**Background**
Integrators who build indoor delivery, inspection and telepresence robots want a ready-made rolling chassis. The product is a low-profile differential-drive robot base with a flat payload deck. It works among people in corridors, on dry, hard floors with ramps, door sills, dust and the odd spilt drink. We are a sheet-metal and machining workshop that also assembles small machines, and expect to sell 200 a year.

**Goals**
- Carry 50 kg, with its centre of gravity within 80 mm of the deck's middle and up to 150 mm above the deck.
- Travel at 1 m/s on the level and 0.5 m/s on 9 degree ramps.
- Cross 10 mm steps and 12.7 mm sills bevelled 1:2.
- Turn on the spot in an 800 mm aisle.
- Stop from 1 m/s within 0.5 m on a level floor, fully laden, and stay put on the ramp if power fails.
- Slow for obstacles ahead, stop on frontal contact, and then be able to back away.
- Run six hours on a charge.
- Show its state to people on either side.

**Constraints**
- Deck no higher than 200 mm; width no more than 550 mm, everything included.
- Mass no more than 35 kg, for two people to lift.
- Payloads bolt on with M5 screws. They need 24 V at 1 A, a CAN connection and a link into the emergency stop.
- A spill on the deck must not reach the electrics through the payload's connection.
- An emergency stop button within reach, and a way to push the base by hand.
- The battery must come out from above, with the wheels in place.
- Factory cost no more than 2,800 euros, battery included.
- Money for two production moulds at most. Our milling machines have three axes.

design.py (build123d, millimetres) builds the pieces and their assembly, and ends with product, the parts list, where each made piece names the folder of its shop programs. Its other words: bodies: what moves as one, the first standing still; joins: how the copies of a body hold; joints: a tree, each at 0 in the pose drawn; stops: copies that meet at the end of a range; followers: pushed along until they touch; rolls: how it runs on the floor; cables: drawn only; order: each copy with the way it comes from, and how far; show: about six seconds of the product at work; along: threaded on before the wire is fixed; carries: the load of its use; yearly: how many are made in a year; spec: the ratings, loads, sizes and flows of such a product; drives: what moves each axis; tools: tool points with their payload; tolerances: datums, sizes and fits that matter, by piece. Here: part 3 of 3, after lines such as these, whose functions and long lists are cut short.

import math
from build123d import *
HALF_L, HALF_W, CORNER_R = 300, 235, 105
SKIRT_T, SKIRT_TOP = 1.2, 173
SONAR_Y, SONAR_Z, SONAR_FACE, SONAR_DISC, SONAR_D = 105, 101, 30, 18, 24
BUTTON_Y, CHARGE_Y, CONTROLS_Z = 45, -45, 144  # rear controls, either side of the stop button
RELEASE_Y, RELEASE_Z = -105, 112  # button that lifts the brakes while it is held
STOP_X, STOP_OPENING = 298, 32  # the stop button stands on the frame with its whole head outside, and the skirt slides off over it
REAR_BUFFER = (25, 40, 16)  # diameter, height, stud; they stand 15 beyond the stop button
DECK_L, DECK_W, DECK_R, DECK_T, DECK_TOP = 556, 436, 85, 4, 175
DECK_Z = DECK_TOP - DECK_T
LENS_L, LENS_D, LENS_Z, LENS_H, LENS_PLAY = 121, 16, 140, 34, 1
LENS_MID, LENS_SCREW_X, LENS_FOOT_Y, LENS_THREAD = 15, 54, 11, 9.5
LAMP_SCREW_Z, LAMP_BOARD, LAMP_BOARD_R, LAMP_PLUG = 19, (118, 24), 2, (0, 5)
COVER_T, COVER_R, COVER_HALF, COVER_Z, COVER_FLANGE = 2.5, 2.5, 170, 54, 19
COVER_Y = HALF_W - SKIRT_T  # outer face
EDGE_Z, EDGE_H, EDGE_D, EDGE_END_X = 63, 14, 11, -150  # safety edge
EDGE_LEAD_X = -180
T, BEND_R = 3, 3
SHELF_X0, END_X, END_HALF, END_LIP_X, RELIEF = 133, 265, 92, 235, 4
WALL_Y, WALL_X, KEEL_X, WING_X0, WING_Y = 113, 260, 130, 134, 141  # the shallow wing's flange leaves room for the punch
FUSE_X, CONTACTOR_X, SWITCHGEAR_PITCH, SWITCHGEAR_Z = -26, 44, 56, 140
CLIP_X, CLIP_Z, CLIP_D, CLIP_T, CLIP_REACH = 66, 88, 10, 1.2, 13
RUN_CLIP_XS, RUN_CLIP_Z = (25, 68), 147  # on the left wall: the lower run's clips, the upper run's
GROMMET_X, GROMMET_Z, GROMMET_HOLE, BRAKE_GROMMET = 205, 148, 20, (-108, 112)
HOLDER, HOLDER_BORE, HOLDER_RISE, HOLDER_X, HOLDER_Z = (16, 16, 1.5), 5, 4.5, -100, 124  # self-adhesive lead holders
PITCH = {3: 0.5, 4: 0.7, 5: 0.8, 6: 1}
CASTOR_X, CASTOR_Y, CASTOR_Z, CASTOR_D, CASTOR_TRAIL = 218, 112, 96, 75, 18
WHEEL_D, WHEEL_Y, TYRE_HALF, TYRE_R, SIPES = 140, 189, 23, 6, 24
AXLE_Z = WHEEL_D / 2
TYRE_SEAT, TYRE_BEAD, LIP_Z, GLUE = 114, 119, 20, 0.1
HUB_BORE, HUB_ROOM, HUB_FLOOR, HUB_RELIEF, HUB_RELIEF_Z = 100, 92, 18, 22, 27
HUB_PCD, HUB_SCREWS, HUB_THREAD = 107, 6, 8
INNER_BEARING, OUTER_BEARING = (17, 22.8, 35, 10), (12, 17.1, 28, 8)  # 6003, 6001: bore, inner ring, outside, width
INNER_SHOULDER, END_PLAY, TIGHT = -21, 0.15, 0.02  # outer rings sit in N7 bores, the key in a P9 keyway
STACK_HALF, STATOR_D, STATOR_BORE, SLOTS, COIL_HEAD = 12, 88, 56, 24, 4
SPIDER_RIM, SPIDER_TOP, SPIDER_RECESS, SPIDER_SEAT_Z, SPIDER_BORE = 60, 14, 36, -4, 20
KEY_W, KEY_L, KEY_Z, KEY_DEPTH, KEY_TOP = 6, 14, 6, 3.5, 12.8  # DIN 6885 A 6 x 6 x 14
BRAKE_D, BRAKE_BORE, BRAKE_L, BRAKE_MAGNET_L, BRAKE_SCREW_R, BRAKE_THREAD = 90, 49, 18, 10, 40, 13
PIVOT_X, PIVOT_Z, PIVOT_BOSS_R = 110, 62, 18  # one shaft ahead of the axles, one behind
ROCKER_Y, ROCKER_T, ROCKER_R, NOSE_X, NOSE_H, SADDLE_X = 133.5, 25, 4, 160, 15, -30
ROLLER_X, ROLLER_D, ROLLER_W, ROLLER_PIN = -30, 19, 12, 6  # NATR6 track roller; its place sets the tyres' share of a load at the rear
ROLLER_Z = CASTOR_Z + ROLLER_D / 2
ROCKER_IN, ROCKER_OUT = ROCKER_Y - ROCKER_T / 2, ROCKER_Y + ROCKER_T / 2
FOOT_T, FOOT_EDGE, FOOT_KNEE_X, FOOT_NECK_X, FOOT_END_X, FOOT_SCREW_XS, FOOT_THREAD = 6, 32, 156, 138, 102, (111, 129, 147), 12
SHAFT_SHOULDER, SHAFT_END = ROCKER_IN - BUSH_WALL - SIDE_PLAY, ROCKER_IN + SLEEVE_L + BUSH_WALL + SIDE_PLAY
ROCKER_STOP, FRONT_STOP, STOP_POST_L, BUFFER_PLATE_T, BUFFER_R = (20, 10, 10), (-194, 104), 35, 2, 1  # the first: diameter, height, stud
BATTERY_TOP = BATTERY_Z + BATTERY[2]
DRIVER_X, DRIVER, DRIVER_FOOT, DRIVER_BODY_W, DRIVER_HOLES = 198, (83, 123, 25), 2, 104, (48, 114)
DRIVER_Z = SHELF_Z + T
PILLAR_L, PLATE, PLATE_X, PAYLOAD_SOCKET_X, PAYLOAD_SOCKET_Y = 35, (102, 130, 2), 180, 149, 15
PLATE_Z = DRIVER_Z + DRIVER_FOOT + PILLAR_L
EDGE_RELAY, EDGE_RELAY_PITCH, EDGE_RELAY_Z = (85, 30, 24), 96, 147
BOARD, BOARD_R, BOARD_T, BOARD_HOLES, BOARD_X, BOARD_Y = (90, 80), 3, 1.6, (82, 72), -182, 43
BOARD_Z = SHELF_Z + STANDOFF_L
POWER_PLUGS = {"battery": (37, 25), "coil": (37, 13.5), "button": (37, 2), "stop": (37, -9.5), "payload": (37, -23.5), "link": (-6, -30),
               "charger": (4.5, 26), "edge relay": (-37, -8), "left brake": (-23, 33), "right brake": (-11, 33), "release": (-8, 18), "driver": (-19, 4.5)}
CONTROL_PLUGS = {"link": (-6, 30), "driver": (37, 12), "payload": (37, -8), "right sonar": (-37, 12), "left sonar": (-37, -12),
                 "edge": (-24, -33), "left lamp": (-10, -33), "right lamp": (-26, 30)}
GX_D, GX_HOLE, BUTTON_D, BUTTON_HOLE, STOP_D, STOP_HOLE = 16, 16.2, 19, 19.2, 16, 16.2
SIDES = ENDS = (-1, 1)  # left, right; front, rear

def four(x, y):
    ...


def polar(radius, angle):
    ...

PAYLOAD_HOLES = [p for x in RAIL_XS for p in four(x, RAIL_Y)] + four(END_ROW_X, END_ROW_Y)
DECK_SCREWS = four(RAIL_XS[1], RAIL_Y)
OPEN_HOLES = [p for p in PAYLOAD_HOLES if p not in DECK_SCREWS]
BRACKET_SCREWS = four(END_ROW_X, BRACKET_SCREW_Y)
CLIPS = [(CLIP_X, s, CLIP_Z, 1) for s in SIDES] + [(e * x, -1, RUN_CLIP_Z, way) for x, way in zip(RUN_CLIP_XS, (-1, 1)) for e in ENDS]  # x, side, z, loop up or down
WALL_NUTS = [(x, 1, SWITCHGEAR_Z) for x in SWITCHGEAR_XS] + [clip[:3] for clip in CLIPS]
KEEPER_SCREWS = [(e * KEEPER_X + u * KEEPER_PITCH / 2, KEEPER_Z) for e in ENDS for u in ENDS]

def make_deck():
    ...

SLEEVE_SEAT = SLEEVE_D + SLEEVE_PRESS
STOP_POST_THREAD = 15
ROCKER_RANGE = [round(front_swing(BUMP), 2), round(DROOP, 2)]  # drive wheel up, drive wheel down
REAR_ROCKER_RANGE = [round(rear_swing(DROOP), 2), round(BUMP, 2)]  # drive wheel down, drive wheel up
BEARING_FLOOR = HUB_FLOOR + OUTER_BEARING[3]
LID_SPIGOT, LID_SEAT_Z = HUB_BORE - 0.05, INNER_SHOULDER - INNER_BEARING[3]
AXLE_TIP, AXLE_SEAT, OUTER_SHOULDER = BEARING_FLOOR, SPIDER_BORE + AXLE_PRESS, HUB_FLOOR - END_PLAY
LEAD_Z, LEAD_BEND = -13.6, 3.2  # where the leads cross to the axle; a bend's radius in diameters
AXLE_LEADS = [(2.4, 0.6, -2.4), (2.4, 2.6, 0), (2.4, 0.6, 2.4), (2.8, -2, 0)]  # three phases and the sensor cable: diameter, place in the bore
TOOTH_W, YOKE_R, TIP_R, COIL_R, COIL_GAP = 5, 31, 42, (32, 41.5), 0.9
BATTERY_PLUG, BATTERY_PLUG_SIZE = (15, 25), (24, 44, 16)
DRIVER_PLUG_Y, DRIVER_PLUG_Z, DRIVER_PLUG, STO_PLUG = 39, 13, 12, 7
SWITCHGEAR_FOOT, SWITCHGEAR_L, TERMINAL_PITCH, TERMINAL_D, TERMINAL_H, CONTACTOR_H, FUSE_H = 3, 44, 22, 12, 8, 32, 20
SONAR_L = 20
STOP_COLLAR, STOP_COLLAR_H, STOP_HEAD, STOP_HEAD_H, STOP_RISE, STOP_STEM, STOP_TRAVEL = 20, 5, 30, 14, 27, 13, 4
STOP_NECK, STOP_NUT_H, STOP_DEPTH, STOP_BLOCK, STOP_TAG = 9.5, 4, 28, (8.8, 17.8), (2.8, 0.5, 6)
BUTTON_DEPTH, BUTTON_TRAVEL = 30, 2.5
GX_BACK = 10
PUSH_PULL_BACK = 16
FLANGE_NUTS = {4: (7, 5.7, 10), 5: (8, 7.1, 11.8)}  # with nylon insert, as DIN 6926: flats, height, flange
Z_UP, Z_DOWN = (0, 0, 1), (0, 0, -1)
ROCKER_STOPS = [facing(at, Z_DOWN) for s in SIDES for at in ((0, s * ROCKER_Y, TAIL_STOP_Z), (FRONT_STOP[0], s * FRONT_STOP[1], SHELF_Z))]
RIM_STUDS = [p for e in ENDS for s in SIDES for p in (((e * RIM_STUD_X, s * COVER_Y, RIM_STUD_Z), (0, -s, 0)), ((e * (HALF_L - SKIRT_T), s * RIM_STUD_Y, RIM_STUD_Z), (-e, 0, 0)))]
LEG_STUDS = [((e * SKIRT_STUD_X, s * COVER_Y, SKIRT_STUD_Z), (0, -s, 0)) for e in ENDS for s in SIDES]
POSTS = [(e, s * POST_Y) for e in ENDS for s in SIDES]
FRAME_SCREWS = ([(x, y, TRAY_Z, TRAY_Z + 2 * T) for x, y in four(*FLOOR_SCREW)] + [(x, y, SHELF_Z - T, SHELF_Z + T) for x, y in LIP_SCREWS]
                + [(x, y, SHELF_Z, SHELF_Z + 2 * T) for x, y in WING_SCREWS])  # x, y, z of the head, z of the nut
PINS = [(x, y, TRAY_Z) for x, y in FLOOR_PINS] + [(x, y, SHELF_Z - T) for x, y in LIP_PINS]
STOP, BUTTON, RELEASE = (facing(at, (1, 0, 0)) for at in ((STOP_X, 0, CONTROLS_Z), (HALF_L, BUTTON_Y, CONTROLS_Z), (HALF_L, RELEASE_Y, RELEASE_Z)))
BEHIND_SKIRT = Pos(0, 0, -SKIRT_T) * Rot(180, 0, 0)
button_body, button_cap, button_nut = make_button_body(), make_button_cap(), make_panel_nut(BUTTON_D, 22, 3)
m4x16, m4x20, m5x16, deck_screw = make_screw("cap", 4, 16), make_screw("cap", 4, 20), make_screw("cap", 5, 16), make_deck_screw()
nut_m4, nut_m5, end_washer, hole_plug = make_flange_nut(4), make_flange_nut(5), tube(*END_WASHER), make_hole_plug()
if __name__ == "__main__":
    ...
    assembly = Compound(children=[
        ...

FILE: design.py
        RELEASE * BEHIND_SKIRT * button_nut,  # Release button nut-1

        Location() * make_deck(),  # Deck-1
        *[Pos(x, y, DECK_Z) * hole_plug for x, y in OPEN_HOLES],  # Hole plug
        *[Pos(x, y, DECK_TOP) * deck_screw for x, y in DECK_SCREWS],  # Deck screw
    ])


# ================================================================ the product
def copies(name, *numbers):
    return [f"{name}-{n}" for n in numbers]


def count(name, n):
    return copies(name, *range(1, n + 1))


def where(name, places, test):
    """The copies whose place passes a test."""
    return [f"{name}-{k + 1}" for k, place in enumerate(places) if test(*place)]


def made(folder, material, finish, **more):
    return {"folder": folder, "material": material, "finish": finish, **more}


def bought(name, material, finish, grams, **more):
    return {"bought": name, "material": material, "finish": finish, "grams": grams, **more}


def thread(male, d, z0, z1, pitch=None, at=(0, 0)):
    return {"male": male, "d": d, "pitch": pitch or PITCH[d], "from": [*at, z0], "to": [*at, z1]}


def flange_nut(d, grams):
    return bought(f"nylon-insert lock nut with flange M{d}, class 8, zinc plated", "steel, class 8", "zinc steel", grams, threads=[thread(False, d, 0, FLANGE_NUTS[d][1])])


def payload_socket(contacts):
    return bought(f"keyed push-pull panel socket M16, {contacts} female contacts, 5 A each, IP67 unmated", "brass, nickel plated", "nickel", 14, threads=[thread(True, GX_D, -10, 0, 1)])


def buffer(use, size, plate_grams, rubber_grams):
    name = "rubber stop buffer {} x {}, one stud M6 x {}, 55 Shore A".format(*size)
    return {f"{use} plate": bought(name, "zinc steel", "zinc steel", plate_grams, threads=[thread(True, 6, -size[2], 0)]),
            f"{use} rubber": bought(name, "rubber NR", "black rubber", rubber_grams)}


def push_button(use, name):
    return {f"{use} button body": bought(name, STAINLESS, "stainless steel", 22, threads=[thread(True, BUTTON_D, -16, 0, 1)]),
            f"{use} button cap": bought(name, STAINLESS, "stainless steel", 3.6),
            f"{use} button nut": bought(name, "nickel brass", "nickel", 4.2, threads=[thread(False, BUTTON_D, 0, 3, 1)])}


SHEET, BAR, STAINLESS, GALVANISED = "aluminium 5052-H32", "aluminium 6061-T6", "stainless steel 304", "galvanised steel DX51D"
CASTOR = "twin-wheel castor 75, plate 60 x 60, pocketed wheels, 75 kg"
MOTOR = "frameless outer-rotor brushless motor 100 x 24, 24 V 150 W, 5 N m, 24 slots, 20 poles, N35H magnets, Hall sensors, winding thermistor"
ENCODER = "magnetic encoder ring 50 and read head, 1024 lines, 5 V"
SONAR = "ultrasonic distance sensor M24, closed face, RS485, 5 V 0.1 W"
STOP_BUTTON = "mushroom emergency stop switch for a 16.2 hole, 30 head, twist release, two NC contacts 5 A"
BRAKE = "slim spring-applied brake 90 x 18, hollow, 6 N m, 24 V 12 W, disc for a 42 hexagon"
ROLLER = "yoke-type track roller NATR6-PP, 6 x 19 x 12, sealed"

PIECES = {
    "Deck": made("deck", SHEET, "#3a3a3a paint"),
    "Front skirt": made("front_skirt", STAINLESS, "brushed stainless steel"),
    "Rear skirt": made("rear_skirt", STAINLESS, "brushed stainless steel"),
    "Rim half": made("rim_half", "ABS", "#d41a2c plastic"),
    "Side lens": made("side_lens", "PC", "#e8606a plastic"),
    "Left wheel cover": made("left_wheel_cover", SHEET, "#2c2c2c paint"),
    "Right wheel cover": made("right_wheel_cover", SHEET, "#2c2c2c paint"),
    "Bumper end block": made("bumper_end_block", "PA12", "black plastic"),
    "Tray": made("tray", SHEET, "aluminium"),
    "Left side wall": made("left_side_wall", SHEET, "aluminium"),
    "Right side wall": made("right_side_wall", SHEET, "aluminium"),
    "Front shelf": made("front_shelf", GALVANISED, "zinc steel"),
    "Rear shelf": made("rear_shelf", GALVANISED, "zinc steel"),
    "Skirt post": made("skirt_post", BAR, "aluminium"),
    "Front skirt bracket": made("front_skirt_bracket", SHEET, "aluminium"),
    "Rear skirt bracket": made("rear_skirt_bracket", SHEET, "aluminium"),
    "Stop bracket": made("stop_bracket", SHEET, "aluminium"),
    "Battery strap": made("battery_strap", SHEET, "aluminium"),
    "Battery pad": made("battery_pad", "foam", "black foam"),
    "Socket plate": made("socket_plate", SHEET, "aluminium"),
    "Hatch gasket": made("hatch_gasket", "foam", "black foam"),
    "Rocker": made("rocker", BAR, "aluminium"),
    "Rear rocker": made("rear_rocker", BAR, "aluminium"),
    "Castor foot": made("castor_foot", "structural steel S355", "zinc steel"),
    "Axle cap": made("axle_cap", "structural steel S355", "zinc steel"),
    "Keeper": made("keeper", "structural steel S355", "zinc steel"),
    "Pivot shaft": made("pivot_shaft", "steel C45", "blackened steel"),
    "Pivot sleeve": made("pivot_sleeve", "free-cutting steel 11SMnPb30", "blackened steel"),
    "Axle": made("axle", "steel C45", "blackened steel"),
    "Stator carrier": made("stator_carrier", BAR, "aluminium"),
    "Hub": made("hub", BAR, "aluminium"),
    "Hub cover": made("hub_cover", BAR, "aluminium"),
    "Tyre": made("tyre", "rubber NR", "black rubber"),
    "Power board": made("power_board", "FR4", "green"),
    "Control board": made("control_board", "FR4", "green"),
    "Lamp board": made("lamp_board", "FR4", "white"),

    "Motor stator": bought(MOTOR, "laminated silicon steel", "steel", 400),
    "Stator winding": bought(MOTOR, "copper", "copper", 280),
    "Hall board": bought(MOTOR, "glass-epoxy board", "green", 3),
    "Motor rotor": bought(MOTOR, "steel ring with neodymium magnets", "nickel", 290),
    "Encoder ring": bought(ENCODER, "bonded ferrite on steel", "black", 8),
    "Encoder head": bought(ENCODER, "glass-epoxy board, potted", "black plastic", 3),
    "Inboard bearing inner ring": {"bought": "BEARING 6003"},
    "Inboard bearing outer ring": {"bought": "BEARING 6003"},
    "Outboard bearing inner ring": {"bought": "BEARING 6001"},
    "Outboard bearing outer ring": {"bought": "BEARING 6001"},
    "Lead potting": bought("soft polyurethane potting resin", "polyurethane resin", "black plastic", 3),
    "Key": bought("parallel key DIN6885 A 6 x 6 x 14, steel C45", "steel C45", "bright steel", 3.6),
    "Shaft seal": bought("rotary shaft seal 17 x 30 x 7, type A, nbr", "rubber", "black rubber", 7.4),
    "Brake body": bought(BRAKE, "steel with a potted copper coil", "zinc steel", 500),
    "Brake disc": bought(BRAKE, "moulded friction lining", "#5a5248 plastic", 14),
    "Track roller inner ring": bought(ROLLER, "hardened bearing steel", "bright steel", 6),
    "Track roller outer ring": bought(ROLLER, "hardened bearing steel", "bright steel", 16),
    "Roller pin": {"bought": "ISO2338 6x20"},
    "Pivot bush": bought("flanged composite bush 16 x 18 x 12, flange 24", "mild steel strip with sintered bronze and PTFE lining", "tin-plated steel", 6.3),
    "Pivot washer": bought("large or penny washer M6, 25 x 1.5, zinc steel", "mild steel", "zinc steel", 5.4),
    "Stop post": bought("hexagon standoff M6 x 35, female-female, 10 across flats, zinc steel", "zinc steel", "zinc steel", 18,
                        threads=[thread(False, 6, 0, STOP_POST_THREAD), thread(False, 6, STOP_POST_L - STOP_POST_THREAD, STOP_POST_L)]),
    **buffer("Rocker stop", ROCKER_STOP, 7, 3),
    **buffer("Rear buffer", REAR_BUFFER, 12, 22),
    "Castor plate": bought(CASTOR, "zinc steel", "zinc steel", 116),
    "Castor body": bought(CASTOR, "pa6", "#4a4a4c plastic", 67),
    "Castor wheel": bought(CASTOR, "pa6", "#4a4a4c plastic", 48),
    "Castor tread": bought(CASTOR, "TPU", "#c8c8c8 plastic", 13),
    "Battery": bought("lithium-ion battery pack 24 V 20 Ah with protection board and thermistor", "lithium cells in a plastic case", "#27496d plastic", 3500),
    "Main fuse": bought("MIDI fuse 30 A in a covered holder, 58 V", "pa6", "black plastic", 60),
    "Contactor": bought("DC contactor 50 A, coil 24 V 3 W", "pa6", "grey plastic", 180),
    "Motor driver": bought("two-channel brushless servo motor driver 24 V, 15 A a channel, CAN, standby supply, brake output, safe-torque-off, forward-limit and thermistor inputs",
                           "aluminium case", "black paint", 300),
    "Ultrasonic sensor": bought(SONAR, "pbt", "#333333 plastic", 16, threads=[thread(True, SONAR_D, -SONAR_L, 0, 1)]),
    "Sensor nut": bought("panel nut M24 x 1, nylon", "pa6", "black plastic", 1, threads=[thread(False, SONAR_D, 0, 4, 1)]),
    "Safety edge": bought("pressure-sensitive safety edge 14 x 11, self-adhesive, 8k2 end resistor", "rubber EPDM", "#6a6a6a rubber", 130),
    "Safety edge relay": bought("safety relay for 8k2 edges, category 3, 24 V 1 W, two safety contacts 2 A, signal contact", "ABS case", "grey plastic", 70),
    "Emergency stop body": bought(STOP_BUTTON, "pa6", "yellow plastic", 5, threads=[thread(True, STOP_D, -STOP_NECK, 0, 1)]),
    "Emergency stop head": bought(STOP_BUTTON, "pa6", "red plastic", 6),
    "Emergency stop nut": bought(STOP_BUTTON, "pa6", "grey plastic", 1.5, threads=[thread(False, STOP_D, 0, STOP_NUT_H, 1)]),
    "Emergency stop contacts": bought(STOP_BUTTON, "pa6", "grey plastic", 5),
    **push_button("Power", "stainless on-off push button switch M19, latching, 5 A"),
    **push_button("Release", "stainless push button switch M19, momentary, 5 A"),
    "Payload data socket": payload_socket(4),
    "Payload power socket": payload_socket(5),
    "Charging socket": bought("keyed circular panel socket GX16-4, 5 A a pin", "zinc alloy, nickel plated", "nickel", 12, threads=[thread(True, GX_D, 0, 11.5, 1)]),
    "Hole plug": bought("silicone rubber cord 7, cut 3.5 long", "silicone rubber", "black rubber", 0.2),
    "Socket nut": bought("panel nut M16 x 1", "brass, nickel plated", "nickel", 1.4, threads=[thread(False, GX_D, 0, 2, 1)]),
    "Cable clip": bought("nylon P-clip 10 mm, 10 wide, M4, black", "pa6", "black plastic", 0.85, flexible=True),

    "Lead holder": bought("self-adhesive nylon cable holder 16 x 16, for 5 mm", "pa6", "black plastic", 0.6),
    "Grommet": bought("cable grommet, rubber, hole 20, bore 14, for 3 mm sheet", "rubber", "black rubber", 2),
    "Motor lead grommet": bought("cable grommet, rubber, hole 40, bore 32, for 3 mm sheet", "rubber", "black rubber", 6),
    "Hexagon standoff": bought("male-female hexagon standoff M4 x 35 + 8, 7 across flats, brass", "brass", "brass", 12,
                               threads=[thread(True, 4, -8, 0), thread(False, 4, PILLAR_L - 10, PILLAR_L)]),
    "Locating pin": bought("self-clinching pilot pin 5 x 10, flush head, zinc steel", "zinc steel", "zinc steel", 1.5),
    "Skirt stud": bought("weld stud M4 x 10, ISO 13918 PT, stainless A2", STAINLESS, "stainless steel", 0.9, threads=[thread(True, 4, 2, 10)]),
    "Cover stud": {"bought": "STUD M4x12"},
    "Strap stud": {"bought": "STUD M5x15"},
    "Stop stud": {"bought": "STUD M6x15"},
    "Board standoff": {"bought": "STANDOFF M3x10"},
    "Stop clinch nut": {"bought": "CLINCH M6"},
    **{f"{use} clinch nut": {"bought": "CLINCH M5"} for use in ("Frame", "Payload", "Bracket", "Keeper")},
    **{f"{use} clinch nut": {"bought": "CLINCH M4"} for use in ("Wall", "Driver", "Cover", "Relay")},
    **{f"{use} nut": flange_nut(5, 2.3) for use in ("Castor", "Strap")},
    **{f"{use} nut": flange_nut(4, 1.5) for use in ("Cover", "Rim", "Skirt")},
    # screws into metal go in with medium thread lock; those in the lens get none, for it cracks polycarbonate
    **{f"{use} screw": {"bought": "ISO7380 M3x6"} for use in ("Encoder", "Board")},
    **{f"{use} screw": {"bought": "ISO7380 M3x10"} for use in ("Hub", "Lens", "Lamp")},
    **{f"{use} screw": {"bought": "ISO7380 M4x10"} for use in ("Switchgear", "Clip", "Plate", "Relay")},
    **{f"{use} screw": {"bought": "ISO7380 M6x16", "finish": "stainless steel"} for use in ("Post", "Pivot", "Foot", "Skirt")},
    **{f"{use} screw": {"bought": "ISO7380 M5x12"} for use in ("Frame", "Bracket", "Keeper")},
    "Castor screw": {"bought": "ISO7380 M5x16"},
    "Cap screw": {"bought": "ISO4762 M5x16"},
    "Brake screw": {"bought": "ISO4762 M4x20"},
    "Deck screw": {"bought": "ISO10642 M5x12", "finish": "blackened steel"},
    "Block screw": {"bought": "ISO4762 M4x16", "finish": "stainless steel"},
}

NAMES = {-1: "left", 1: "right"}
BODIES, JOINS, JOINTS, STOPS, FOLLOWERS, DRIVES = {"chassis": []}, [], [], [], [], []
ROLLING, ORDER = [], []


def put(what, way=None, travel=30):
    step = {"put": [what] if isinstance(what, str) else what}
    return {**step, "from": list(way), "travel": travel} if way else step


def group(name, *steps):
    return {"group": name, "steps": list(steps)}


def fixed(kind, base, names):
    JOINS.extend([name, base, kind] for name in names)
    return names


def share(name, each, k):
    """The copies of the k-th (from 1) like assembly, which has so many each."""
    return copies(name, *range(each * (k - 1) + 1, each * k + 1))


# ---- frame: clinch parts go in first; each shelf and wall is set on its two pins and screwed down at once
ORDER += [put("Tray-1"), put(fixed("press", "Tray-1", count("Strap stud", 4) + count("Locating pin", len(PINS))), Z_DOWN, 15)]
SHELF_FITTINGS = {
    -1: [put(fixed("press", "Front shelf-1", count("Board standoff", 8)), Z_DOWN, 15), put(fixed("press", "Front shelf-1", count("Stop clinch nut", 2)), Z_UP, 10),
         put(fixed("press", "Front shelf-1", count("Relay clinch nut", 2)), (-1, 0, 0), 10)],
    1: [put(fixed("press", "Rear shelf-1", count("Driver clinch nut", 4)), Z_DOWN, 15), put(fixed("snap", "Rear shelf-1", copies("Grommet", 5, 6)), (-1, 0, 0), 15)]}
for e, name in zip(ENDS, ("Front shelf-1", "Rear shelf-1")):
    on_lip = lambda x, y, *_: x * e > SHELF_X0 and abs(y) < WALL_Y
    ORDER += [group(name[:-2].lower(), put(name), *SHELF_FITTINGS[e],
                    put(fixed("press", name, where("Frame clinch nut", FRAME_SCREWS, on_lip) + where("Bracket clinch nut", BRACKET_SCREWS, on_lip)), Z_UP, 10),
                    put(fixed("press", name, where("Payload clinch nut", PAYLOAD_HOLES, on_lip)), Z_DOWN, 10),
                    put(where("Skirt post", POSTS, lambda end, y: end == e), (e, 0, 0)), put(where("Post screw", POSTS, lambda end, y: end == e), (-e, 0, 0))),
              put("@" + name[:-2].lower(), Z_UP, 60), put(where("Frame screw", FRAME_SCREWS, on_lip), Z_DOWN, 20)]
for k, s in enumerate(SIDES, 1):
    name, outboard = f"{NAMES[s].title()} side wall-1", lambda x, y, *_: y * s > WALL_Y
    ORDER += [group(f"{NAMES[s]} wall", put(name),
                    put(fixed("press", name, where("Frame clinch nut", FRAME_SCREWS, outboard) + [f"Stop stud-{k}"]), Z_UP, 20),
                    put(fixed("press", name, where("Payload clinch nut", PAYLOAD_HOLES, outboard)), Z_DOWN, 10),
                    put(fixed("press", name, where("Wall clinch nut", WALL_NUTS, lambda x, side, z: side == s) + count("Keeper clinch nut", len(KEEPER_SCREWS)) * (s < 0)), (0, s, 0), 10),
                    put(fixed("snap", name, [*share("Grommet", 2, k), f"Motor lead grommet-{k}"]), (0, -s, 0), 15), put(f"Stop post-{k}", Z_DOWN, 20)),
              put(f"@{NAMES[s]} wall", Z_UP, 150), put(where("Frame screw", FRAME_SCREWS, outboard), Z_DOWN, 20)]
ORDER += [put([f"Rocker stop plate-{k}", f"Rocker stop rubber-{k}"], Z_DOWN, 20) for k in range(1, len(ROCKER_STOPS) + 1)]
ORDER += [put(count("Pivot shaft", 2), (0, 1, 0), 2 * SHAFT_END), put(count("Keeper", 2), Z_UP, 15), put(count("Keeper screw", len(KEEPER_SCREWS)), (0, 1, 0), 20)]


# ---- rockers and castors, counted front left, rear left, front right, rear right
def castor(k, base):
    """Lists the joints of the k-th castor, and gives the steps that bolt it on."""
    x, y = four(CASTOR_X, CASTOR_Y)[k - 1]
    name, end, nuts = f"{'front' if x < 0 else 'rear'} {'left' if y < 0 else 'right'} castor", math.copysign(1, x), share("Castor nut", 4, k)
    BODIES[base] += [f"Castor plate-{k}", *share("Castor screw", 4, k), *nuts]
    BODIES[name] = [f"Castor body-{k}"]
    JOINTS.append({"name": f"{name} swivel", "type": "hinge", "on": base, "moves": name, "at": [x, y, CASTOR_Z], "axis": [0, 0, 1]})
    for n, s in zip((2 * k - 1, 2 * k), SIDES):
        wheel = f"{name} {'outer' if s * end * y > 0 else 'inner'} wheel"
        BODIES[wheel] = [f"Castor wheel-{n}", f"Castor tread-{n}"]
        JOINTS.append({"name": wheel, "type": "hinge", "on": name, "moves": wheel, "at": [x + end * CASTOR_TRAIL, y, CASTOR_D / 2], "axis": [0, -1, 0]})
        ROLLING.append([wheel, f"Castor tread-{n}"])
    return [put([f"Castor plate-{k}", f"Castor body-{k}", *share("Castor wheel", 2, k), *share("Castor tread", 2, k)], Z_DOWN, 60), put(share("Castor screw", 4, k), Z_UP, 100),
            *({"put": pair, "path": [[0, 0, -11.3], [0, s * 30, 0], [0, 0, -90]]} for s, pair in zip(SIDES, (nuts[:2], nuts[2:])))]  # over the wheels, from the nearer side


def dress(k, name, body):
    """Lists the k-th rocker's body, and gives the steps that fit its pivot and its castor."""
    s = SIDES[(k - 1) // 2]
    sleeve, foot, bushes, screws = f"Pivot sleeve-{k}", f"Castor foot-{k}", share("Pivot bush", 2, k), share("Foot screw", len(FOOT_SCREW_XS), k)
    BODIES[body] += [name, sleeve, foot, *bushes, *screws]
    fixed("press", sleeve, bushes)
    return [put(name), put(fixed("press", name, [sleeve]), (0, s, 0)), put(bushes[0], (0, -s, 0), 20), put(bushes[1], (0, s, 0), 20),
            put(foot, Z_UP), put(screws, Z_UP, 20), *castor(k, body)]


def hang(k, body):
    """Lifts the k-th rocker in, pushes it on to its shaft and retains it."""
    s = SIDES[(k - 1) // 2]
    return [{"put": [f"@{body}"], "path": [[0, s * 50, 0], [0, 0, -150]]}, put(f"Pivot washer-{k}", (0, s, 0), 15), put(f"Pivot screw-{k}", (0, s, 0), 20)]


# ---- each side: the rear rocker goes on first; motor and rocker go on and come off along the axle, so the leads stay straight and follow through their grommet
for k, s in enumerate(SIDES, 1):
    side, out, inward = NAMES[s], (0, s, 0), (0, -s, 0)
    one = lambda *names: [f"{name}-{k}" for name in names]
    front, rear, roller = f"{side} rocker", f"{side} rear rocker", f"{side} roller"
    BODIES[front] = [*one("Brake body", "Axle cap", "Axle", "Key", "Stator carrier", "Motor stator", "Stator winding", "Hall board", "Encoder head", "Lead potting",
                          "Inboard bearing inner ring", "Outboard bearing inner ring"), *share("Brake screw", 2, k), *share("Cap screw", 4, k), *share("Encoder screw", 2, k)]
    BODIES[rear], BODIES[roller] = one("Roller pin", "Track roller inner ring"), one("Track roller outer ring")
    BODIES[f"{side} wheel"] = [*one("Hub", "Hub cover", "Tyre", "Motor rotor", "Encoder ring", "Shaft seal", "Brake disc", "Inboard bearing outer ring", "Outboard bearing outer ring"),
                               *share("Hub screw", HUB_SCREWS, k)]
    JOINTS += [{"name": f"{side} suspension", "type": "hinge", "on": "chassis", "moves": front, "at": [-PIVOT_X, s * ROCKER_Y, PIVOT_Z], "axis": [0, 1, 0], "range": ROCKER_RANGE},
               {"name": f"{side} rear suspension", "type": "hinge", "on": "chassis", "moves": rear, "at": [PIVOT_X, s * ROCKER_Y, PIVOT_Z], "axis": [0, 1, 0], "range": REAR_ROCKER_RANGE},
               {"name": roller, "type": "hinge", "on": rear, "moves": roller, "at": [ROLLER_X, s * ROCKER_Y, ROLLER_Z], "axis": [0, 1, 0]},
               {"name": f"{side} drive", "type": "hinge", "on": front, "moves": f"{side} wheel", "at": [0, s * WHEEL_Y, AXLE_Z], "axis": [0, -1, 0]}]
    FOLLOWERS.append({"joint": f"{side} rear suspension", "between": one("Track roller outer ring", "Rocker"), "toward": -1})  # the robot's weight on the rear castor presses it
    over_arm, over_foot = share("Rocker stop rubber", 2, k)
    STOPS += [{"joint": f"{side} suspension", "at": ROCKER_RANGE[1], "between": [f"Castor foot-{2 * k - 1}", over_foot]},
              {"joint": f"{side} suspension", "at": ROCKER_RANGE[0], "between": one("Rocker", "Track roller outer ring")},  # the roller's arm then lies on its buffer
              {"joint": f"{side} rear suspension", "at": REAR_ROCKER_RANGE[1], "between": [f"Rear rocker-{k}", over_arm]}]
    DRIVES.append({"joint": f"{side} drive", "by": one("Motor stator", "Motor rotor"), "rated": 5, "peak": 10, "speed": 820, "brake": True})
    ROLLING.append([f"{side} drive", f"Tyre-{k}"])
    JOINS += [[*one(a, b), kind] for a, b, kind in (
        ("Stator carrier", "Axle", "press"), ("Key", "Axle", "press"), ("Motor stator", "Stator carrier", "glue"), ("Motor rotor", "Hub", "glue"), ("Tyre", "Hub", "overmould"),
        ("Encoder ring", "Hub cover", "glue"), ("Lead potting", "Axle", "glue"), ("Inboard bearing outer ring", "Hub cover", "press"), ("Outboard bearing outer ring", "Hub", "press"),
        ("Shaft seal", "Hub cover", "press"), ("Roller pin", "Rear rocker", "press"))]
    ORDER += [
        group(rear, *dress(2 * k, f"Rear rocker-{k}", rear), put(one("Track roller inner ring", "Track roller outer ring"), Z_UP), put(one("Roller pin"), out)), *hang(2 * k, rear),
        group(f"{side} stator", put(one("Stator carrier")), put(one("Motor stator", "Stator winding", "Hall board"), inward, 40),
              put(one("Encoder head"), inward), put(share("Encoder screw", 2, k), inward, 15)),
        group(f"{side} axle", put(one("Axle")), put(one("Key"), Z_UP, 15), put(f"@{side} stator", out, 60), {"put": one("Lead potting"), "in_place": "poured"}),
        group(f"{side} hub cover", put(one("Hub cover")), put(one("Inboard bearing inner ring", "Inboard bearing outer ring"), out), put(one("Encoder ring"), out),
              put(one("Shaft seal"), inward, 15)),
        group(f"{side} motor", put(one("Hub")), put(one("Tyre"), inward, 60), put(one("Outboard bearing inner ring", "Outboard bearing outer ring"), inward, 60), put(one("Motor rotor"), inward, 50),
              put(f"@{side} axle", inward, 70), put(f"@{side} hub cover", inward, 70), put(share("Hub screw", HUB_SCREWS, k), inward, 20)),
        group(front, *dress(2 * k - 1, f"Rocker-{k}", front), put(one("Brake body", "Brake disc"), out), put(share("Brake screw", 2, k), out),
              put(f"@{side} motor", out, 60), put(one("Axle cap"), Z_DOWN, 40), put(share("Cap screw", 4, k), Z_DOWN, 40)),
        *hang(2 * k - 1, front)]

# ---- electrics
for s in SIDES:
    ORDER += [put(where(name, CLIPS, lambda x, side, z, way: side == s), (0, -s, 0), 15) for name in ("Cable clip", "Clip screw")]
ORDER += [put(["Main fuse-1", "Contactor-1"], (0, -1, 0)), put(count("Switchgear screw", 4), (0, -1, 0), 15),
          *({"put": what, "path": [[35, 0, 0], [0, 0, 60]]} for what in (["Safety edge relay-1"], count("Relay screw", 2))),
          put(["Control board-1", "Power board-1"], Z_UP, 80), put(count("Board screw", 8), Z_UP, 80),
          {"put": ["Motor driver-1"], "path": [[0, 0, 12], [-20, 0, 0], [0, 0, 70]]}, put(count("Hexagon standoff", 4), Z_UP, 20),
          group("sockets", put("Socket plate-1"), put(["Payload data socket-1", "Payload power socket-1"], Z_UP, 20), put(copies("Socket nut", 1, 2), Z_DOWN, 20),
                put(fixed("glue", "Socket plate-1", ["Hatch gasket-1"]), Z_UP)),
          put("@sockets", Z_UP), put(count("Plate screw", 4), Z_UP, 15),
          group("battery", put("Battery-1"), *(put(fixed("glue", "Battery-1", [pad]), (e, 0, 0)) for e, pad in zip(ENDS, copies("Battery pad", 3, 4)))),
          put("@battery", Z_UP, 140)]
for k in (1, 2):
    ORDER += [group(f"strap {k}", put(f"Battery strap-{k}"), put(fixed("glue", f"Battery strap-{k}", [f"Battery pad-{k}"]), Z_DOWN)), put(f"@strap {k}", Z_UP, 140)]
ORDER += [put(count("Strap nut", 4), Z_UP, 15),
          group("stop button", put("Stop bracket-1"), put(["Emergency stop body-1", "Emergency stop head-1"], (1, 0, 0)), put("Emergency stop nut-1", (-1, 0, 0)),
                put("Emergency stop contacts-1", (-1, 0, 0))),
          put("@stop button", (1, 0, 0), 70), put(["Front skirt bracket-1", "Rear skirt bracket-1"], Z_DOWN, 70), put(count("Bracket screw", 4), Z_DOWN, 20)]

# ---- wheel covers with their lamps
for k, s in enumerate(SIDES, 1):
    name, inward = f"{NAMES[s].title()} wheel cover-1", (0, -s, 0)
    ORDER += [group(f"{NAMES[s]} lamp", put(f"Side lens-{k}"), put(f"Lamp board-{k}", inward, 15), put(share("Lamp screw", 2, k), inward, 15)),
              group(f"{NAMES[s]} cover", put(name), put(fixed("press", name, share("Cover stud", 2, k)), (0, s, 0), 15),
                    put(fixed("press", name, [f"Cover clinch nut-{k}"]), inward, 10), put(f"@{NAMES[s]} lamp", Z_UP), put(share("Lens screw", 2, k), Z_DOWN, 15),
                    put(fixed("glue", name, [f"Lead holder-{k}"]), inward)),
              put(f"@{NAMES[s]} cover", (0, s, 0), 40), {"put": share("Cover nut", 2, k), "path": [[0, -s * 15, 0], [0, 0, -100]]}]

# ---- skirts: studs are welded on (capacitor discharge), then each half is dressed and slid on from its end;
# the skirt brackets are pushed against it before their screws are tightened
FITTINGS = {-1: [put(count("Ultrasonic sensor", 2), (-1, 0, 0)), put(count("Sensor nut", 2), (1, 0, 0)), put(fixed("glue", "Front skirt-1", ["Lead holder-3"]), (0, 1, 0))],
            1: [*(put([f"{use} button body-1", f"{use} button cap-1"], (1, 0, 0), 40) for use in ("Power", "Release")),
                put(["Power button nut-1", "Release button nut-1"], (-1, 0, 0), 40), put("Charging socket-1", (-1, 0, 0)), put("Socket nut-3", (1, 0, 0))]}
FIXINGS = {-1: [count("Skirt screw", 2)], 1: [[f"Rear buffer plate-{n}", f"Rear buffer rubber-{n}"] for n in (1, 2)]}
for k, (e, name) in enumerate(zip(ENDS, ("Front skirt-1", "Rear skirt-1")), 1):
    studs = [(n, way) for n, (at, way) in enumerate(RIM_STUDS + LEG_STUDS, 1) if at[0] * e > 0]
    ORDER += [group(name[:-2].lower(), put(name), *[put(fixed("weld", name, [f"Skirt stud-{n}"]), way) for n, way in studs],
                    put(f"Rim half-{k}", Z_UP),
                    *[put(f"Rim nut-{n}", way, 15) for n, way in studs if n <= len(RIM_STUDS)], *FITTINGS[e]),
              put("@" + name[:-2].lower(), (e, 0, 0), 320), *[put(what, (e, 0, 0)) for what in FIXINGS[e]],
              *[put(f"Skirt nut-{n - len(RIM_STUDS)}", way, 15) for n, way in studs if n > len(RIM_STUDS)]]
ORDER += [put(fixed("glue", "Front skirt-1", ["Safety edge-1"]), (-1, 0, 0), 170)]
ORDER += [put(f"{name}-{k}", (0, s, 0)) for k, s in enumerate(SIDES, 1) for name in ("Bumper end block", "Block screw")]
# the deck comes off upward by four screws, which also draw both rails of payload nuts into line with its holes
ORDER += [group("deck", put("Deck-1"), put(fixed("press", "Deck-1", count("Hole plug", len(OPEN_HOLES))), Z_UP, 10)),
          put("@deck", Z_UP), put(count("Deck screw", len(DECK_SCREWS)), Z_UP, 20)]

for name, piece, place, travel in (("emergency stop", "Emergency stop head-1", STOP, STOP_TRAVEL), ("power button", "Power button cap-1", BUTTON, BUTTON_TRAVEL),
                                   ("brake release", "Release button cap-1", RELEASE, BUTTON_TRAVEL)):
    BODIES[name] = [piece]
    JOINTS.append({"name": name, "type": "slide", "on": "chassis", "moves": name, "at": list(place.position), "axis": [-1, 0, 0], "range": [0, travel]})


# ================================================================ harness
def lead(d, colour, *corners, moving=("chassis", 0)):
    """A cable along straight runs, bent at each corner; the first corners may ride on a moving body."""
    points = [Vector(c) for c in corners]
    ways = [(b - a).normalized() for a, b in zip(points, points[1:])]
    through = [(0, points[0], ways[0])]
    for k, (before, after) in enumerate(zip(ways, ways[1:]), 1):
        reach = LEAD_BEND * d * math.tan(math.radians(before.get_angle(after)) / 2)
        through += [(k, points[k] - before * reach, before), (k, points[k] + after * reach, after)]
    through.append((len(ways), points[-1], ways[-1]))
    return {"d": d, "finish": f"{colour} plastic",
            "through": [[moving[0] if k < moving[1] else "chassis", [round(v, 2) for v in at], [round(v, 3) for v in way]] for k, at, way in through]}


def into(plugs, name, z, dx=0, dy=0):
    """The last two corners of a lead that comes down from the height z into a board's socket."""
    x, y = BOARD_X + plugs[name][0] + dx, (BOARD_Y if plugs is POWER_PLUGS else -BOARD_Y) + plugs[name][1] + dy
    return (x, y, z), (x, y, BOARD_Z + BOARD_T + 3)


CLIP_Y = WALL_Y - CLIP_D / 2 - CLIP_T
UPPER_RUN, LOWER_RUN, MOTOR_RUN = RUN_CLIP_Z + CLIP_REACH, RUN_CLIP_Z - CLIP_REACH, CLIP_Z + CLIP_REACH  # heights of the clips' loops
PLUG_X, PLUG_Y, PLUG_Z = DRIVER_X - (DRIVER[0] + DRIVER_PLUG) / 2, (DRIVER_BODY_W + DRIVER_PLUG) / 2, DRIVER_Z + DRIVER_PLUG_Z
FUSE_Y, CONTACTOR_Y = (WALL_Y - h - TERMINAL_H / 2 for h in (FUSE_H, CONTACTOR_H))  # of their studs' middles
FUSE_IN, FUSE_OUT, CONTACTOR_IN, CONTACTOR_OUT = (x + u * TERMINAL_PITCH / 2 for x in (FUSE_X, CONTACTOR_X) for u in ENDS)
PACK_X, PACK_Y, PACK_TOP = *BATTERY_PLUG, BATTERY_TOP + BATTERY_PLUG_SIZE[2]
DATA_SOCKET, POWER_SOCKET = ((PAYLOAD_SOCKET_X, s * PAYLOAD_SOCKET_Y, PLATE_Z + PLATE[2] - PUSH_PULL_BACK) for s in SIDES)
RELAY_FACE, STOP_BACK, BOOT = T + EDGE_RELAY[2] - END_X, STOP_X - STOP_DEPTH - STOP_TAG[2], TERMINAL_D / 2


def along_left_wall(z, dy, dz, x0, x1):
    return (x0, dy - CLIP_Y, z + dz), (x1, dy - CLIP_Y, z + dz)


def across(x, z, plugs, name):
    """The last three corners of a lead that crosses the frame at x and comes to its socket from behind."""
    above, socket = into(plugs, name, z)
    return (x, above[1], z), above, socket


CABLES = [
    lead(4.5, "red", (PACK_X, PACK_Y + 12, PACK_TOP), (PACK_X, PACK_Y + 12, SWITCHGEAR_Z), (FUSE_IN, PACK_Y + 12, SWITCHGEAR_Z), (FUSE_IN, FUSE_Y - TERMINAL_H / 2, SWITCHGEAR_Z)),
    lead(4.5, "black", (PACK_X, PACK_Y, PACK_TOP), (PACK_X, PACK_Y, PLUG_Z), (90, DRIVER_PLUG_Y - 6, PLUG_Z), (PLUG_X, DRIVER_PLUG_Y - 6, PLUG_Z)),
    lead(2.6, "black", (PACK_X, PACK_Y - 12, PACK_TOP), (PACK_X, PACK_Y - 12, 134), (-75, 40, 134), (-115, 66, 147), *into(POWER_PLUGS, "battery", 147, dy=-2)),
    lead(4.5, "red", (FUSE_OUT + BOOT, FUSE_Y, SWITCHGEAR_Z), (0, FUSE_Y, SWITCHGEAR_Z), (16, CONTACTOR_Y, SWITCHGEAR_Z), (CONTACTOR_IN - BOOT, CONTACTOR_Y, SWITCHGEAR_Z)),
    lead(4.5, "red", (CONTACTOR_OUT + BOOT, CONTACTOR_Y, SWITCHGEAR_Z), (73, CONTACTOR_Y, SWITCHGEAR_Z), (87, 96, SWITCHGEAR_Z), (114, 96, SWITCHGEAR_Z),
         (114, DRIVER_PLUG_Y + 6, PLUG_Z), (PLUG_X, DRIVER_PLUG_Y + 6, PLUG_Z)),
    lead(2.6, "red", (FUSE_OUT, FUSE_Y, SWITCHGEAR_Z - BOOT), (FUSE_OUT, FUSE_Y, 123), (-38, 95, 123), (-76, 95, 123), (-118, 70, 147), *into(POWER_PLUGS, "battery", 147, dy=2)),
    lead(3, "grey", (CONTACTOR_X - SWITCHGEAR_L / 2, 100, 155), (-102, 100, 155), *across(-102, 155, POWER_PLUGS, "coil")),
    lead(4, "black", (HALF_L - SKIRT_T - GX_BACK, CHARGE_Y, CONTROLS_Z), (246, CHARGE_Y, CONTROLS_Z),
         *along_left_wall(LOWER_RUN, -2.05, 2.05, 246, -177), (-177, -75, 157), *into(POWER_PLUGS, "charger", 157)),
    lead(4, "grey", (PLUG_X, -DRIVER_PLUG_Y - 6, PLUG_Z), (120, -DRIVER_PLUG_Y - 6, PLUG_Z), (120, -75, 144), *along_left_wall(LOWER_RUN, 2.05, 2.05, 104, -160),
         (-166, -78, 152), (-190, -40, 152), (-201, 0, 157), *into(POWER_PLUGS, "driver", 157)),
    lead(4, "violet", (PLUG_X, 6 - DRIVER_PLUG_Y, PLUG_Z), (110, 6 - DRIVER_PLUG_Y, PLUG_Z), *along_left_wall(LOWER_RUN, -2.05, -2.05, 110, -76),
         (-103, -108, 122), *across(-103, 150, CONTROL_PLUGS, "driver")),
    lead(4, "violet", DATA_SOCKET, (PAYLOAD_SOCKET_X, -PAYLOAD_SOCKET_Y, 133), (103, -PAYLOAD_SOCKET_Y, 133), *along_left_wall(LOWER_RUN, 2.05, -2.05, 103, -112),
         (-112, -88, 134), *across(-112, 150, CONTROL_PLUGS, "payload")),
    lead(4, "black", POWER_SOCKET, (PAYLOAD_SOCKET_X, PAYLOAD_SOCKET_Y, 134), (116, PAYLOAD_SOCKET_Y, 134), (116, -20, 152),
         *along_left_wall(UPPER_RUN, 2.05, -2.05, 116, -104), *across(-104, 157, POWER_PLUGS, "payload")),
    lead(4, "yellow", (STOP_BACK, -STOP_BLOCK[0] / 2, CONTROLS_Z), (248, -STOP_BLOCK[0] / 2, CONTROLS_Z), (248, -36, 151),
         *along_left_wall(UPPER_RUN, -2.05, -2.05, 248, -118), (-118, -75, 163), *across(-118, 163, POWER_PLUGS, "stop")),
    lead(3, "yellow", (STOP_BACK, STOP_BLOCK[0] / 2, CONTROLS_Z), (DRIVER_X + (DRIVER[0] + STO_PLUG) / 2, STOP_BLOCK[0] / 2, CONTROLS_Z)),
    lead(4, "grey", (HALF_L - BUTTON_DEPTH, BUTTON_Y, CONTROLS_Z), (246, BUTTON_Y, CONTROLS_Z), (243, 12, 154), (243, -70, 154),
         *along_left_wall(UPPER_RUN, 2.05, 2.05, 236, -110), *across(-110, 162, POWER_PLUGS, "button")),
    lead(3, "grey", (HALF_L - BUTTON_DEPTH, RELEASE_Y, RELEASE_Z), (260, RELEASE_Y, RELEASE_Z), *along_left_wall(UPPER_RUN, -2.05, 2.05, 260, -186), *into(POWER_PLUGS, "release", 162)),
    lead(4, "grey", *into(POWER_PLUGS, "link", 150)[::-1], *into(CONTROL_PLUGS, "link", 150)),
    lead(3, "black", (EDGE_LEAD_X, -HALF_W, EDGE_Z), (EDGE_LEAD_X, -218, EDGE_Z), (EDGE_LEAD_X, HOLDER_RISE - COVER_Y, HOLDER_Z - 12), (EDGE_LEAD_X, HOLDER_RISE - COVER_Y, HOLDER_Z + 16),
         (-GROMMET_X - 1, -160, GROMMET_Z - 3), (-GROMMET_X - 1, -96, GROMMET_Z - 3), (-248, -72, GROMMET_Z - 3), (-248, -EDGE_RELAY[0] / 2, GROMMET_Z - 3)),
    lead(3, "grey", (RELAY_FACE, -39, 153), (-222, -43, 153), (-206, -47, 153), *into(CONTROL_PLUGS, "edge", 153)),
    lead(4, "yellow", (RELAY_FACE, BOARD_Y + POWER_PLUGS["edge relay"][1], 153), *into(POWER_PLUGS, "edge relay", 153)),
]
BRAKE_WAYS = {-1: [(BRAKE_GROMMET[0], 82, BRAKE_GROMMET[1]), (BRAKE_GROMMET[0], 82, 158), (-185, 82, 158), *into(POWER_PLUGS, "left brake", 158)],
              1: [(BRAKE_GROMMET[0], 100, BRAKE_GROMMET[1]), (BRAKE_GROMMET[0], 100, 140), (-125, 76, 152), *into(POWER_PLUGS, "right brake", 152)]}
SONAR_WAYS = {-1: [], 1: [(-228, 80, 163), (-228, 0, 163)]}
LAMP_WAYS = {-1: lambda x, u: [(x, -100, GROMMET_Z + 3)], 1: lambda x, u: [(x, 100, GROMMET_Z + 3), (x - 9, 80, 160), (x - 9, 10, 160)]}
for s in SIDES:
    side, lamp_z, brake_y = NAMES[s], LENS_Z + LENS_MID + LAMP_PLUG[1], s * (ROCKER_OUT + BRAKE_MAGNET_L / 2)
    CABLES.append(lead(3.5, "black", (SONAR_L - HALF_L, s * SONAR_Y, SONAR_Z), (-268, s * SONAR_Y, SONAR_Z), (-262, s * 103, 140), (-232, s * 100, 160),
                       *SONAR_WAYS[s], *into(CONTROL_PLUGS, f"{side} sonar", 160)))
    for colour, u in (("red", 1), ("black", -1)):
        x, y, held = 2 + u - GROMMET_X, s * (204 - u), s * (COVER_Y - COVER_T - HOLDER_RISE - u)
        CABLES.append(lead(1.5, colour, (u, s * (HALF_W - LENS_D - BOARD_T - 2), lamp_z), (u, y, lamp_z), (-50, y, lamp_z), (-72, y, 130), (HOLDER_X + 12, held, HOLDER_Z),
                           (HOLDER_X - 12, held, HOLDER_Z), (-132, y + s * 8, 131), (x, s * (165 - u), GROMMET_Z + 3), *LAMP_WAYS[s](x, u), *into(CONTROL_PLUGS, f"{side} lamp", GROMMET_Z + 3, dx=u)))

    # the brake's lead goes to the frame over the pivot, where the rocker hardly moves
    CABLES.append(lead(3, "grey", (0, brake_y, AXLE_Z + BRAKE_D / 2), (0, brake_y, 128), (-45, brake_y, 128), (BRAKE_GROMMET[0], brake_y, BRAKE_GROMMET[1]), *BRAKE_WAYS[s], moving=(f"{side} rocker", 2)))

    # three phases and the sensor cable leave through the axle; their loop in the battery bay takes the rocker's swing
    in_wheel = lambda x, y, z: (s * y, s * (WHEEL_Y + z), AXLE_Z + x)
    hall_z = -STACK_HALF - COIL_HEAD - 0.8
    for (d, up, aside), colour in zip(AXLE_LEADS, ("yellow", "green", "blue", "black")):
        start, a = [(COIL_R[0] - 1.5, aside, LEAD_Z)] if up > 0 else [(-COIL_R[0], 0, hall_z), (-22, 0, LEAD_Z)], s * aside
        corners = [*(in_wheel(*c) for c in start), in_wheel(up, aside, LEAD_Z), (a, s * (88 + a), AXLE_Z + up), (25 - up / 2, s * (88 + a), AXLE_Z + up)]
        CABLES.append(lead(d, colour, *corners, (CLIP_X - 14 - up / 2, s * (CLIP_Y + a), MOTOR_RUN + up), (104 - up / 2, s * (CLIP_Y + a), MOTOR_RUN + up), (122 - up / 2, s * (96 + a), PLUG_Z + up),
                           (DRIVER_X + 3 * a, s * (96 + a), PLUG_Z + up), (DRIVER_X + 3 * a, s * PLUG_Y, PLUG_Z + up), moving=(f"{side} rocker", len(corners))))
    CABLES.append(lead(1.6, "grey", *(in_wheel(x, y, hall_z) for x, y in ((-5.5, 24.5), (-14, 24.5), polar(COIL_R[0], 150))), moving=(f"{side} rocker", 3)))

SWIVELS = [joint["name"] for joint in JOINTS if joint["name"].endswith("swivel")]
SHOW = [{"move": {"power button": BUTTON_TRAVEL}, "seconds": 0.3}, {"light": True, "seconds": 0.3},
        {"move": {"roll": 80, **{name: 180 for name in SWIVELS if "front" in name}}, "seconds": 0.7}, {"move": {"roll": 700}, "seconds": 1.8},
        {"move": {"roll": 620, **{name: 360 if "front" in name else 180 for name in SWIVELS}}, "seconds": 0.8}, {"move": {"roll": 0}, "seconds": 1.8},
        {"move": {"emergency stop": STOP_TRAVEL}, "seconds": 0.3}]

product = {
    "name": "Low-profile differential-drive mobile robot base",
    "yearly": 200,
    "pieces": PIECES,
    "bodies": BODIES,
    "joins": JOINS,
    "joints": JOINTS,
    "stops": STOPS,
    "followers": FOLLOWERS,
    "drives": DRIVES,
    "tools": [{"on": "Deck-1", "at": [0, 0, DECK_TOP], "payload_kg": 50}],
    "tolerances": {
        "Hub": {"datums": [[0, HUB_PCD / 2, -LIP_Z], [HUB_BORE / 2, 0, 0]], "features": [{"at": [(OUTER_BEARING[2] - TIGHT) / 2, 0, BEARING_FLOOR - 3], "size": "JS7"}]},
        "Hub cover": {"datums": [[0, HUB_PCD / 2, -LIP_Z], [LID_SPIGOT / 2, 0, 1 - LIP_Z]], "features": [{"at": [(INNER_BEARING[2] - TIGHT) / 2, 0, LID_SEAT_Z + 3], "size": "JS7"}]},
        "Pivot sleeve": {"features": [{"at": [0, SLEEVE_SEAT / 2, ROCKER_T / 2], "size": "js6"}]},
        "Stator carrier": {"features": [{"at": [0, SPIDER_BORE / 2, KEY_Z], "size": "JS6"}]},
        "Axle": {"features": [{"at": [0, AXLE_SEAT / 2, KEY_Z], "size": "js6"}, {"at": [0, INNER_BEARING[0] / 2, LID_SEAT_Z + 3], "size": "h6"},
                              {"at": [0, OUTER_BEARING[0] / 2, BEARING_FLOOR - 3], "size": "h6"}]}},
    "rolls": {"along": [-1, 0, 0], "wheels": ROLLING},
    "carries": [{"on": ["Deck-1"], "newtons": 500}],
    # Rails
    #   24 V, 30 A: battery > main fuse > contactor > motor driver's power stages (4 mm2); each motor takes 7 A rated, 15 A peak (three phases, 1.5 mm2, through its axle)
    #   24 V, 5 A: main fuse > (1.3 mm2) power board's fuse > power button > converters, driver's standby supply (0.1 A), edge relay (0.05 A),
    #     payload socket (1.5 A, fused) and the stop chain
    #   24 V, 1.2 A, stop chain: 2 A fuse > stop button > the boxed stop button and the payload's stop loop (bridged by a jumper in that box as delivered) > edge relay's safety contact
    #     > the controller's enable transistor > contactor coil (0.13 A) and the brake transistor > both brakes (0.5 A each, 0.5 mm2)
    #   12 V, 2 A: power board > payload socket (1 A), and by the link cable > control board's switch > two lamp boards (0.06 A each)
    #   5 V, 1 A: power board > link cable > control board (3.3 V regulator, 0.1 A) and two ultrasonic sensors (RS485)
    #   5 V, 0.1 A: motor driver's standby supply > Hall board and encoder head of each wheel (sensor cable through the axle), which count through every stop
    # Signals: control board > driver and payload data socket (CAN); safety edge > edge relay, whose signal contact > control board's input;
    #   in the standby cable: driver's brake output > brake transistor, and edge relay's second safety contact > driver's forward-limit input
    # Heat: each winding's thermistor > a core of its sensor cable > the driver, which at 120 C stops, closes the brakes and cuts the motors
    # Charging, 29.4 V, 3 A: socket > power board's blocking diode, which leaves the pins dead > its fuse > main fuse > battery;
    #   a bridge in the charger's plug grounds the third pin, which holds the enable transistor off
    # Start: the driver boots on its standby supply, the chain closes the contactor, the motors take hold, and only then the driver's brake output lifts the brakes
    # Stop: nothing in the chain stores energy, so when any link opens, or the supply fails, the contactor drops and the brakes close in 0.05 s;
    #   the stop button's second NC contact also opens the driver's safe-torque-off input. The brakes' 171 N stop 77 kg from 1 m/s
    #   in 0.28 m (0.37 m at a friction of 0.4) and hold it on 9 degrees (119 N, for which that friction is enough);
    #   such a ramp is taken at 0.5 m/s and dry: a stop downhill then takes 0.27 m, at a friction of 0.6
    # After a bump: the controller bridges the edge relay's contact, and no other link, to back off at 0.1 m/s; the driver can't run forward until the edge is free
    # Limits in the controller: all reversing 0.1 m/s, acceleration 0.5 m/s2
    # The release button feeds the brakes alone, with the power button on or off, for pushing by hand
    #   When the battery is flat, a 24 V pack feeds the button through the charging socket's fourth pin and the power board, whose diodes leave that pin dead
    #   and keep the pack from draining into the battery or the stop chain; a bridge in the pack's plug grounds the third pin, as the charger's does
    "cables": CABLES,
    "order": ORDER,
    "show": SHOW,
    "spec": {"size": [None, None, DECK_TOP], "volts": 24, "watts": 345, "run_hours": 6,
             "grams": 24000},
}
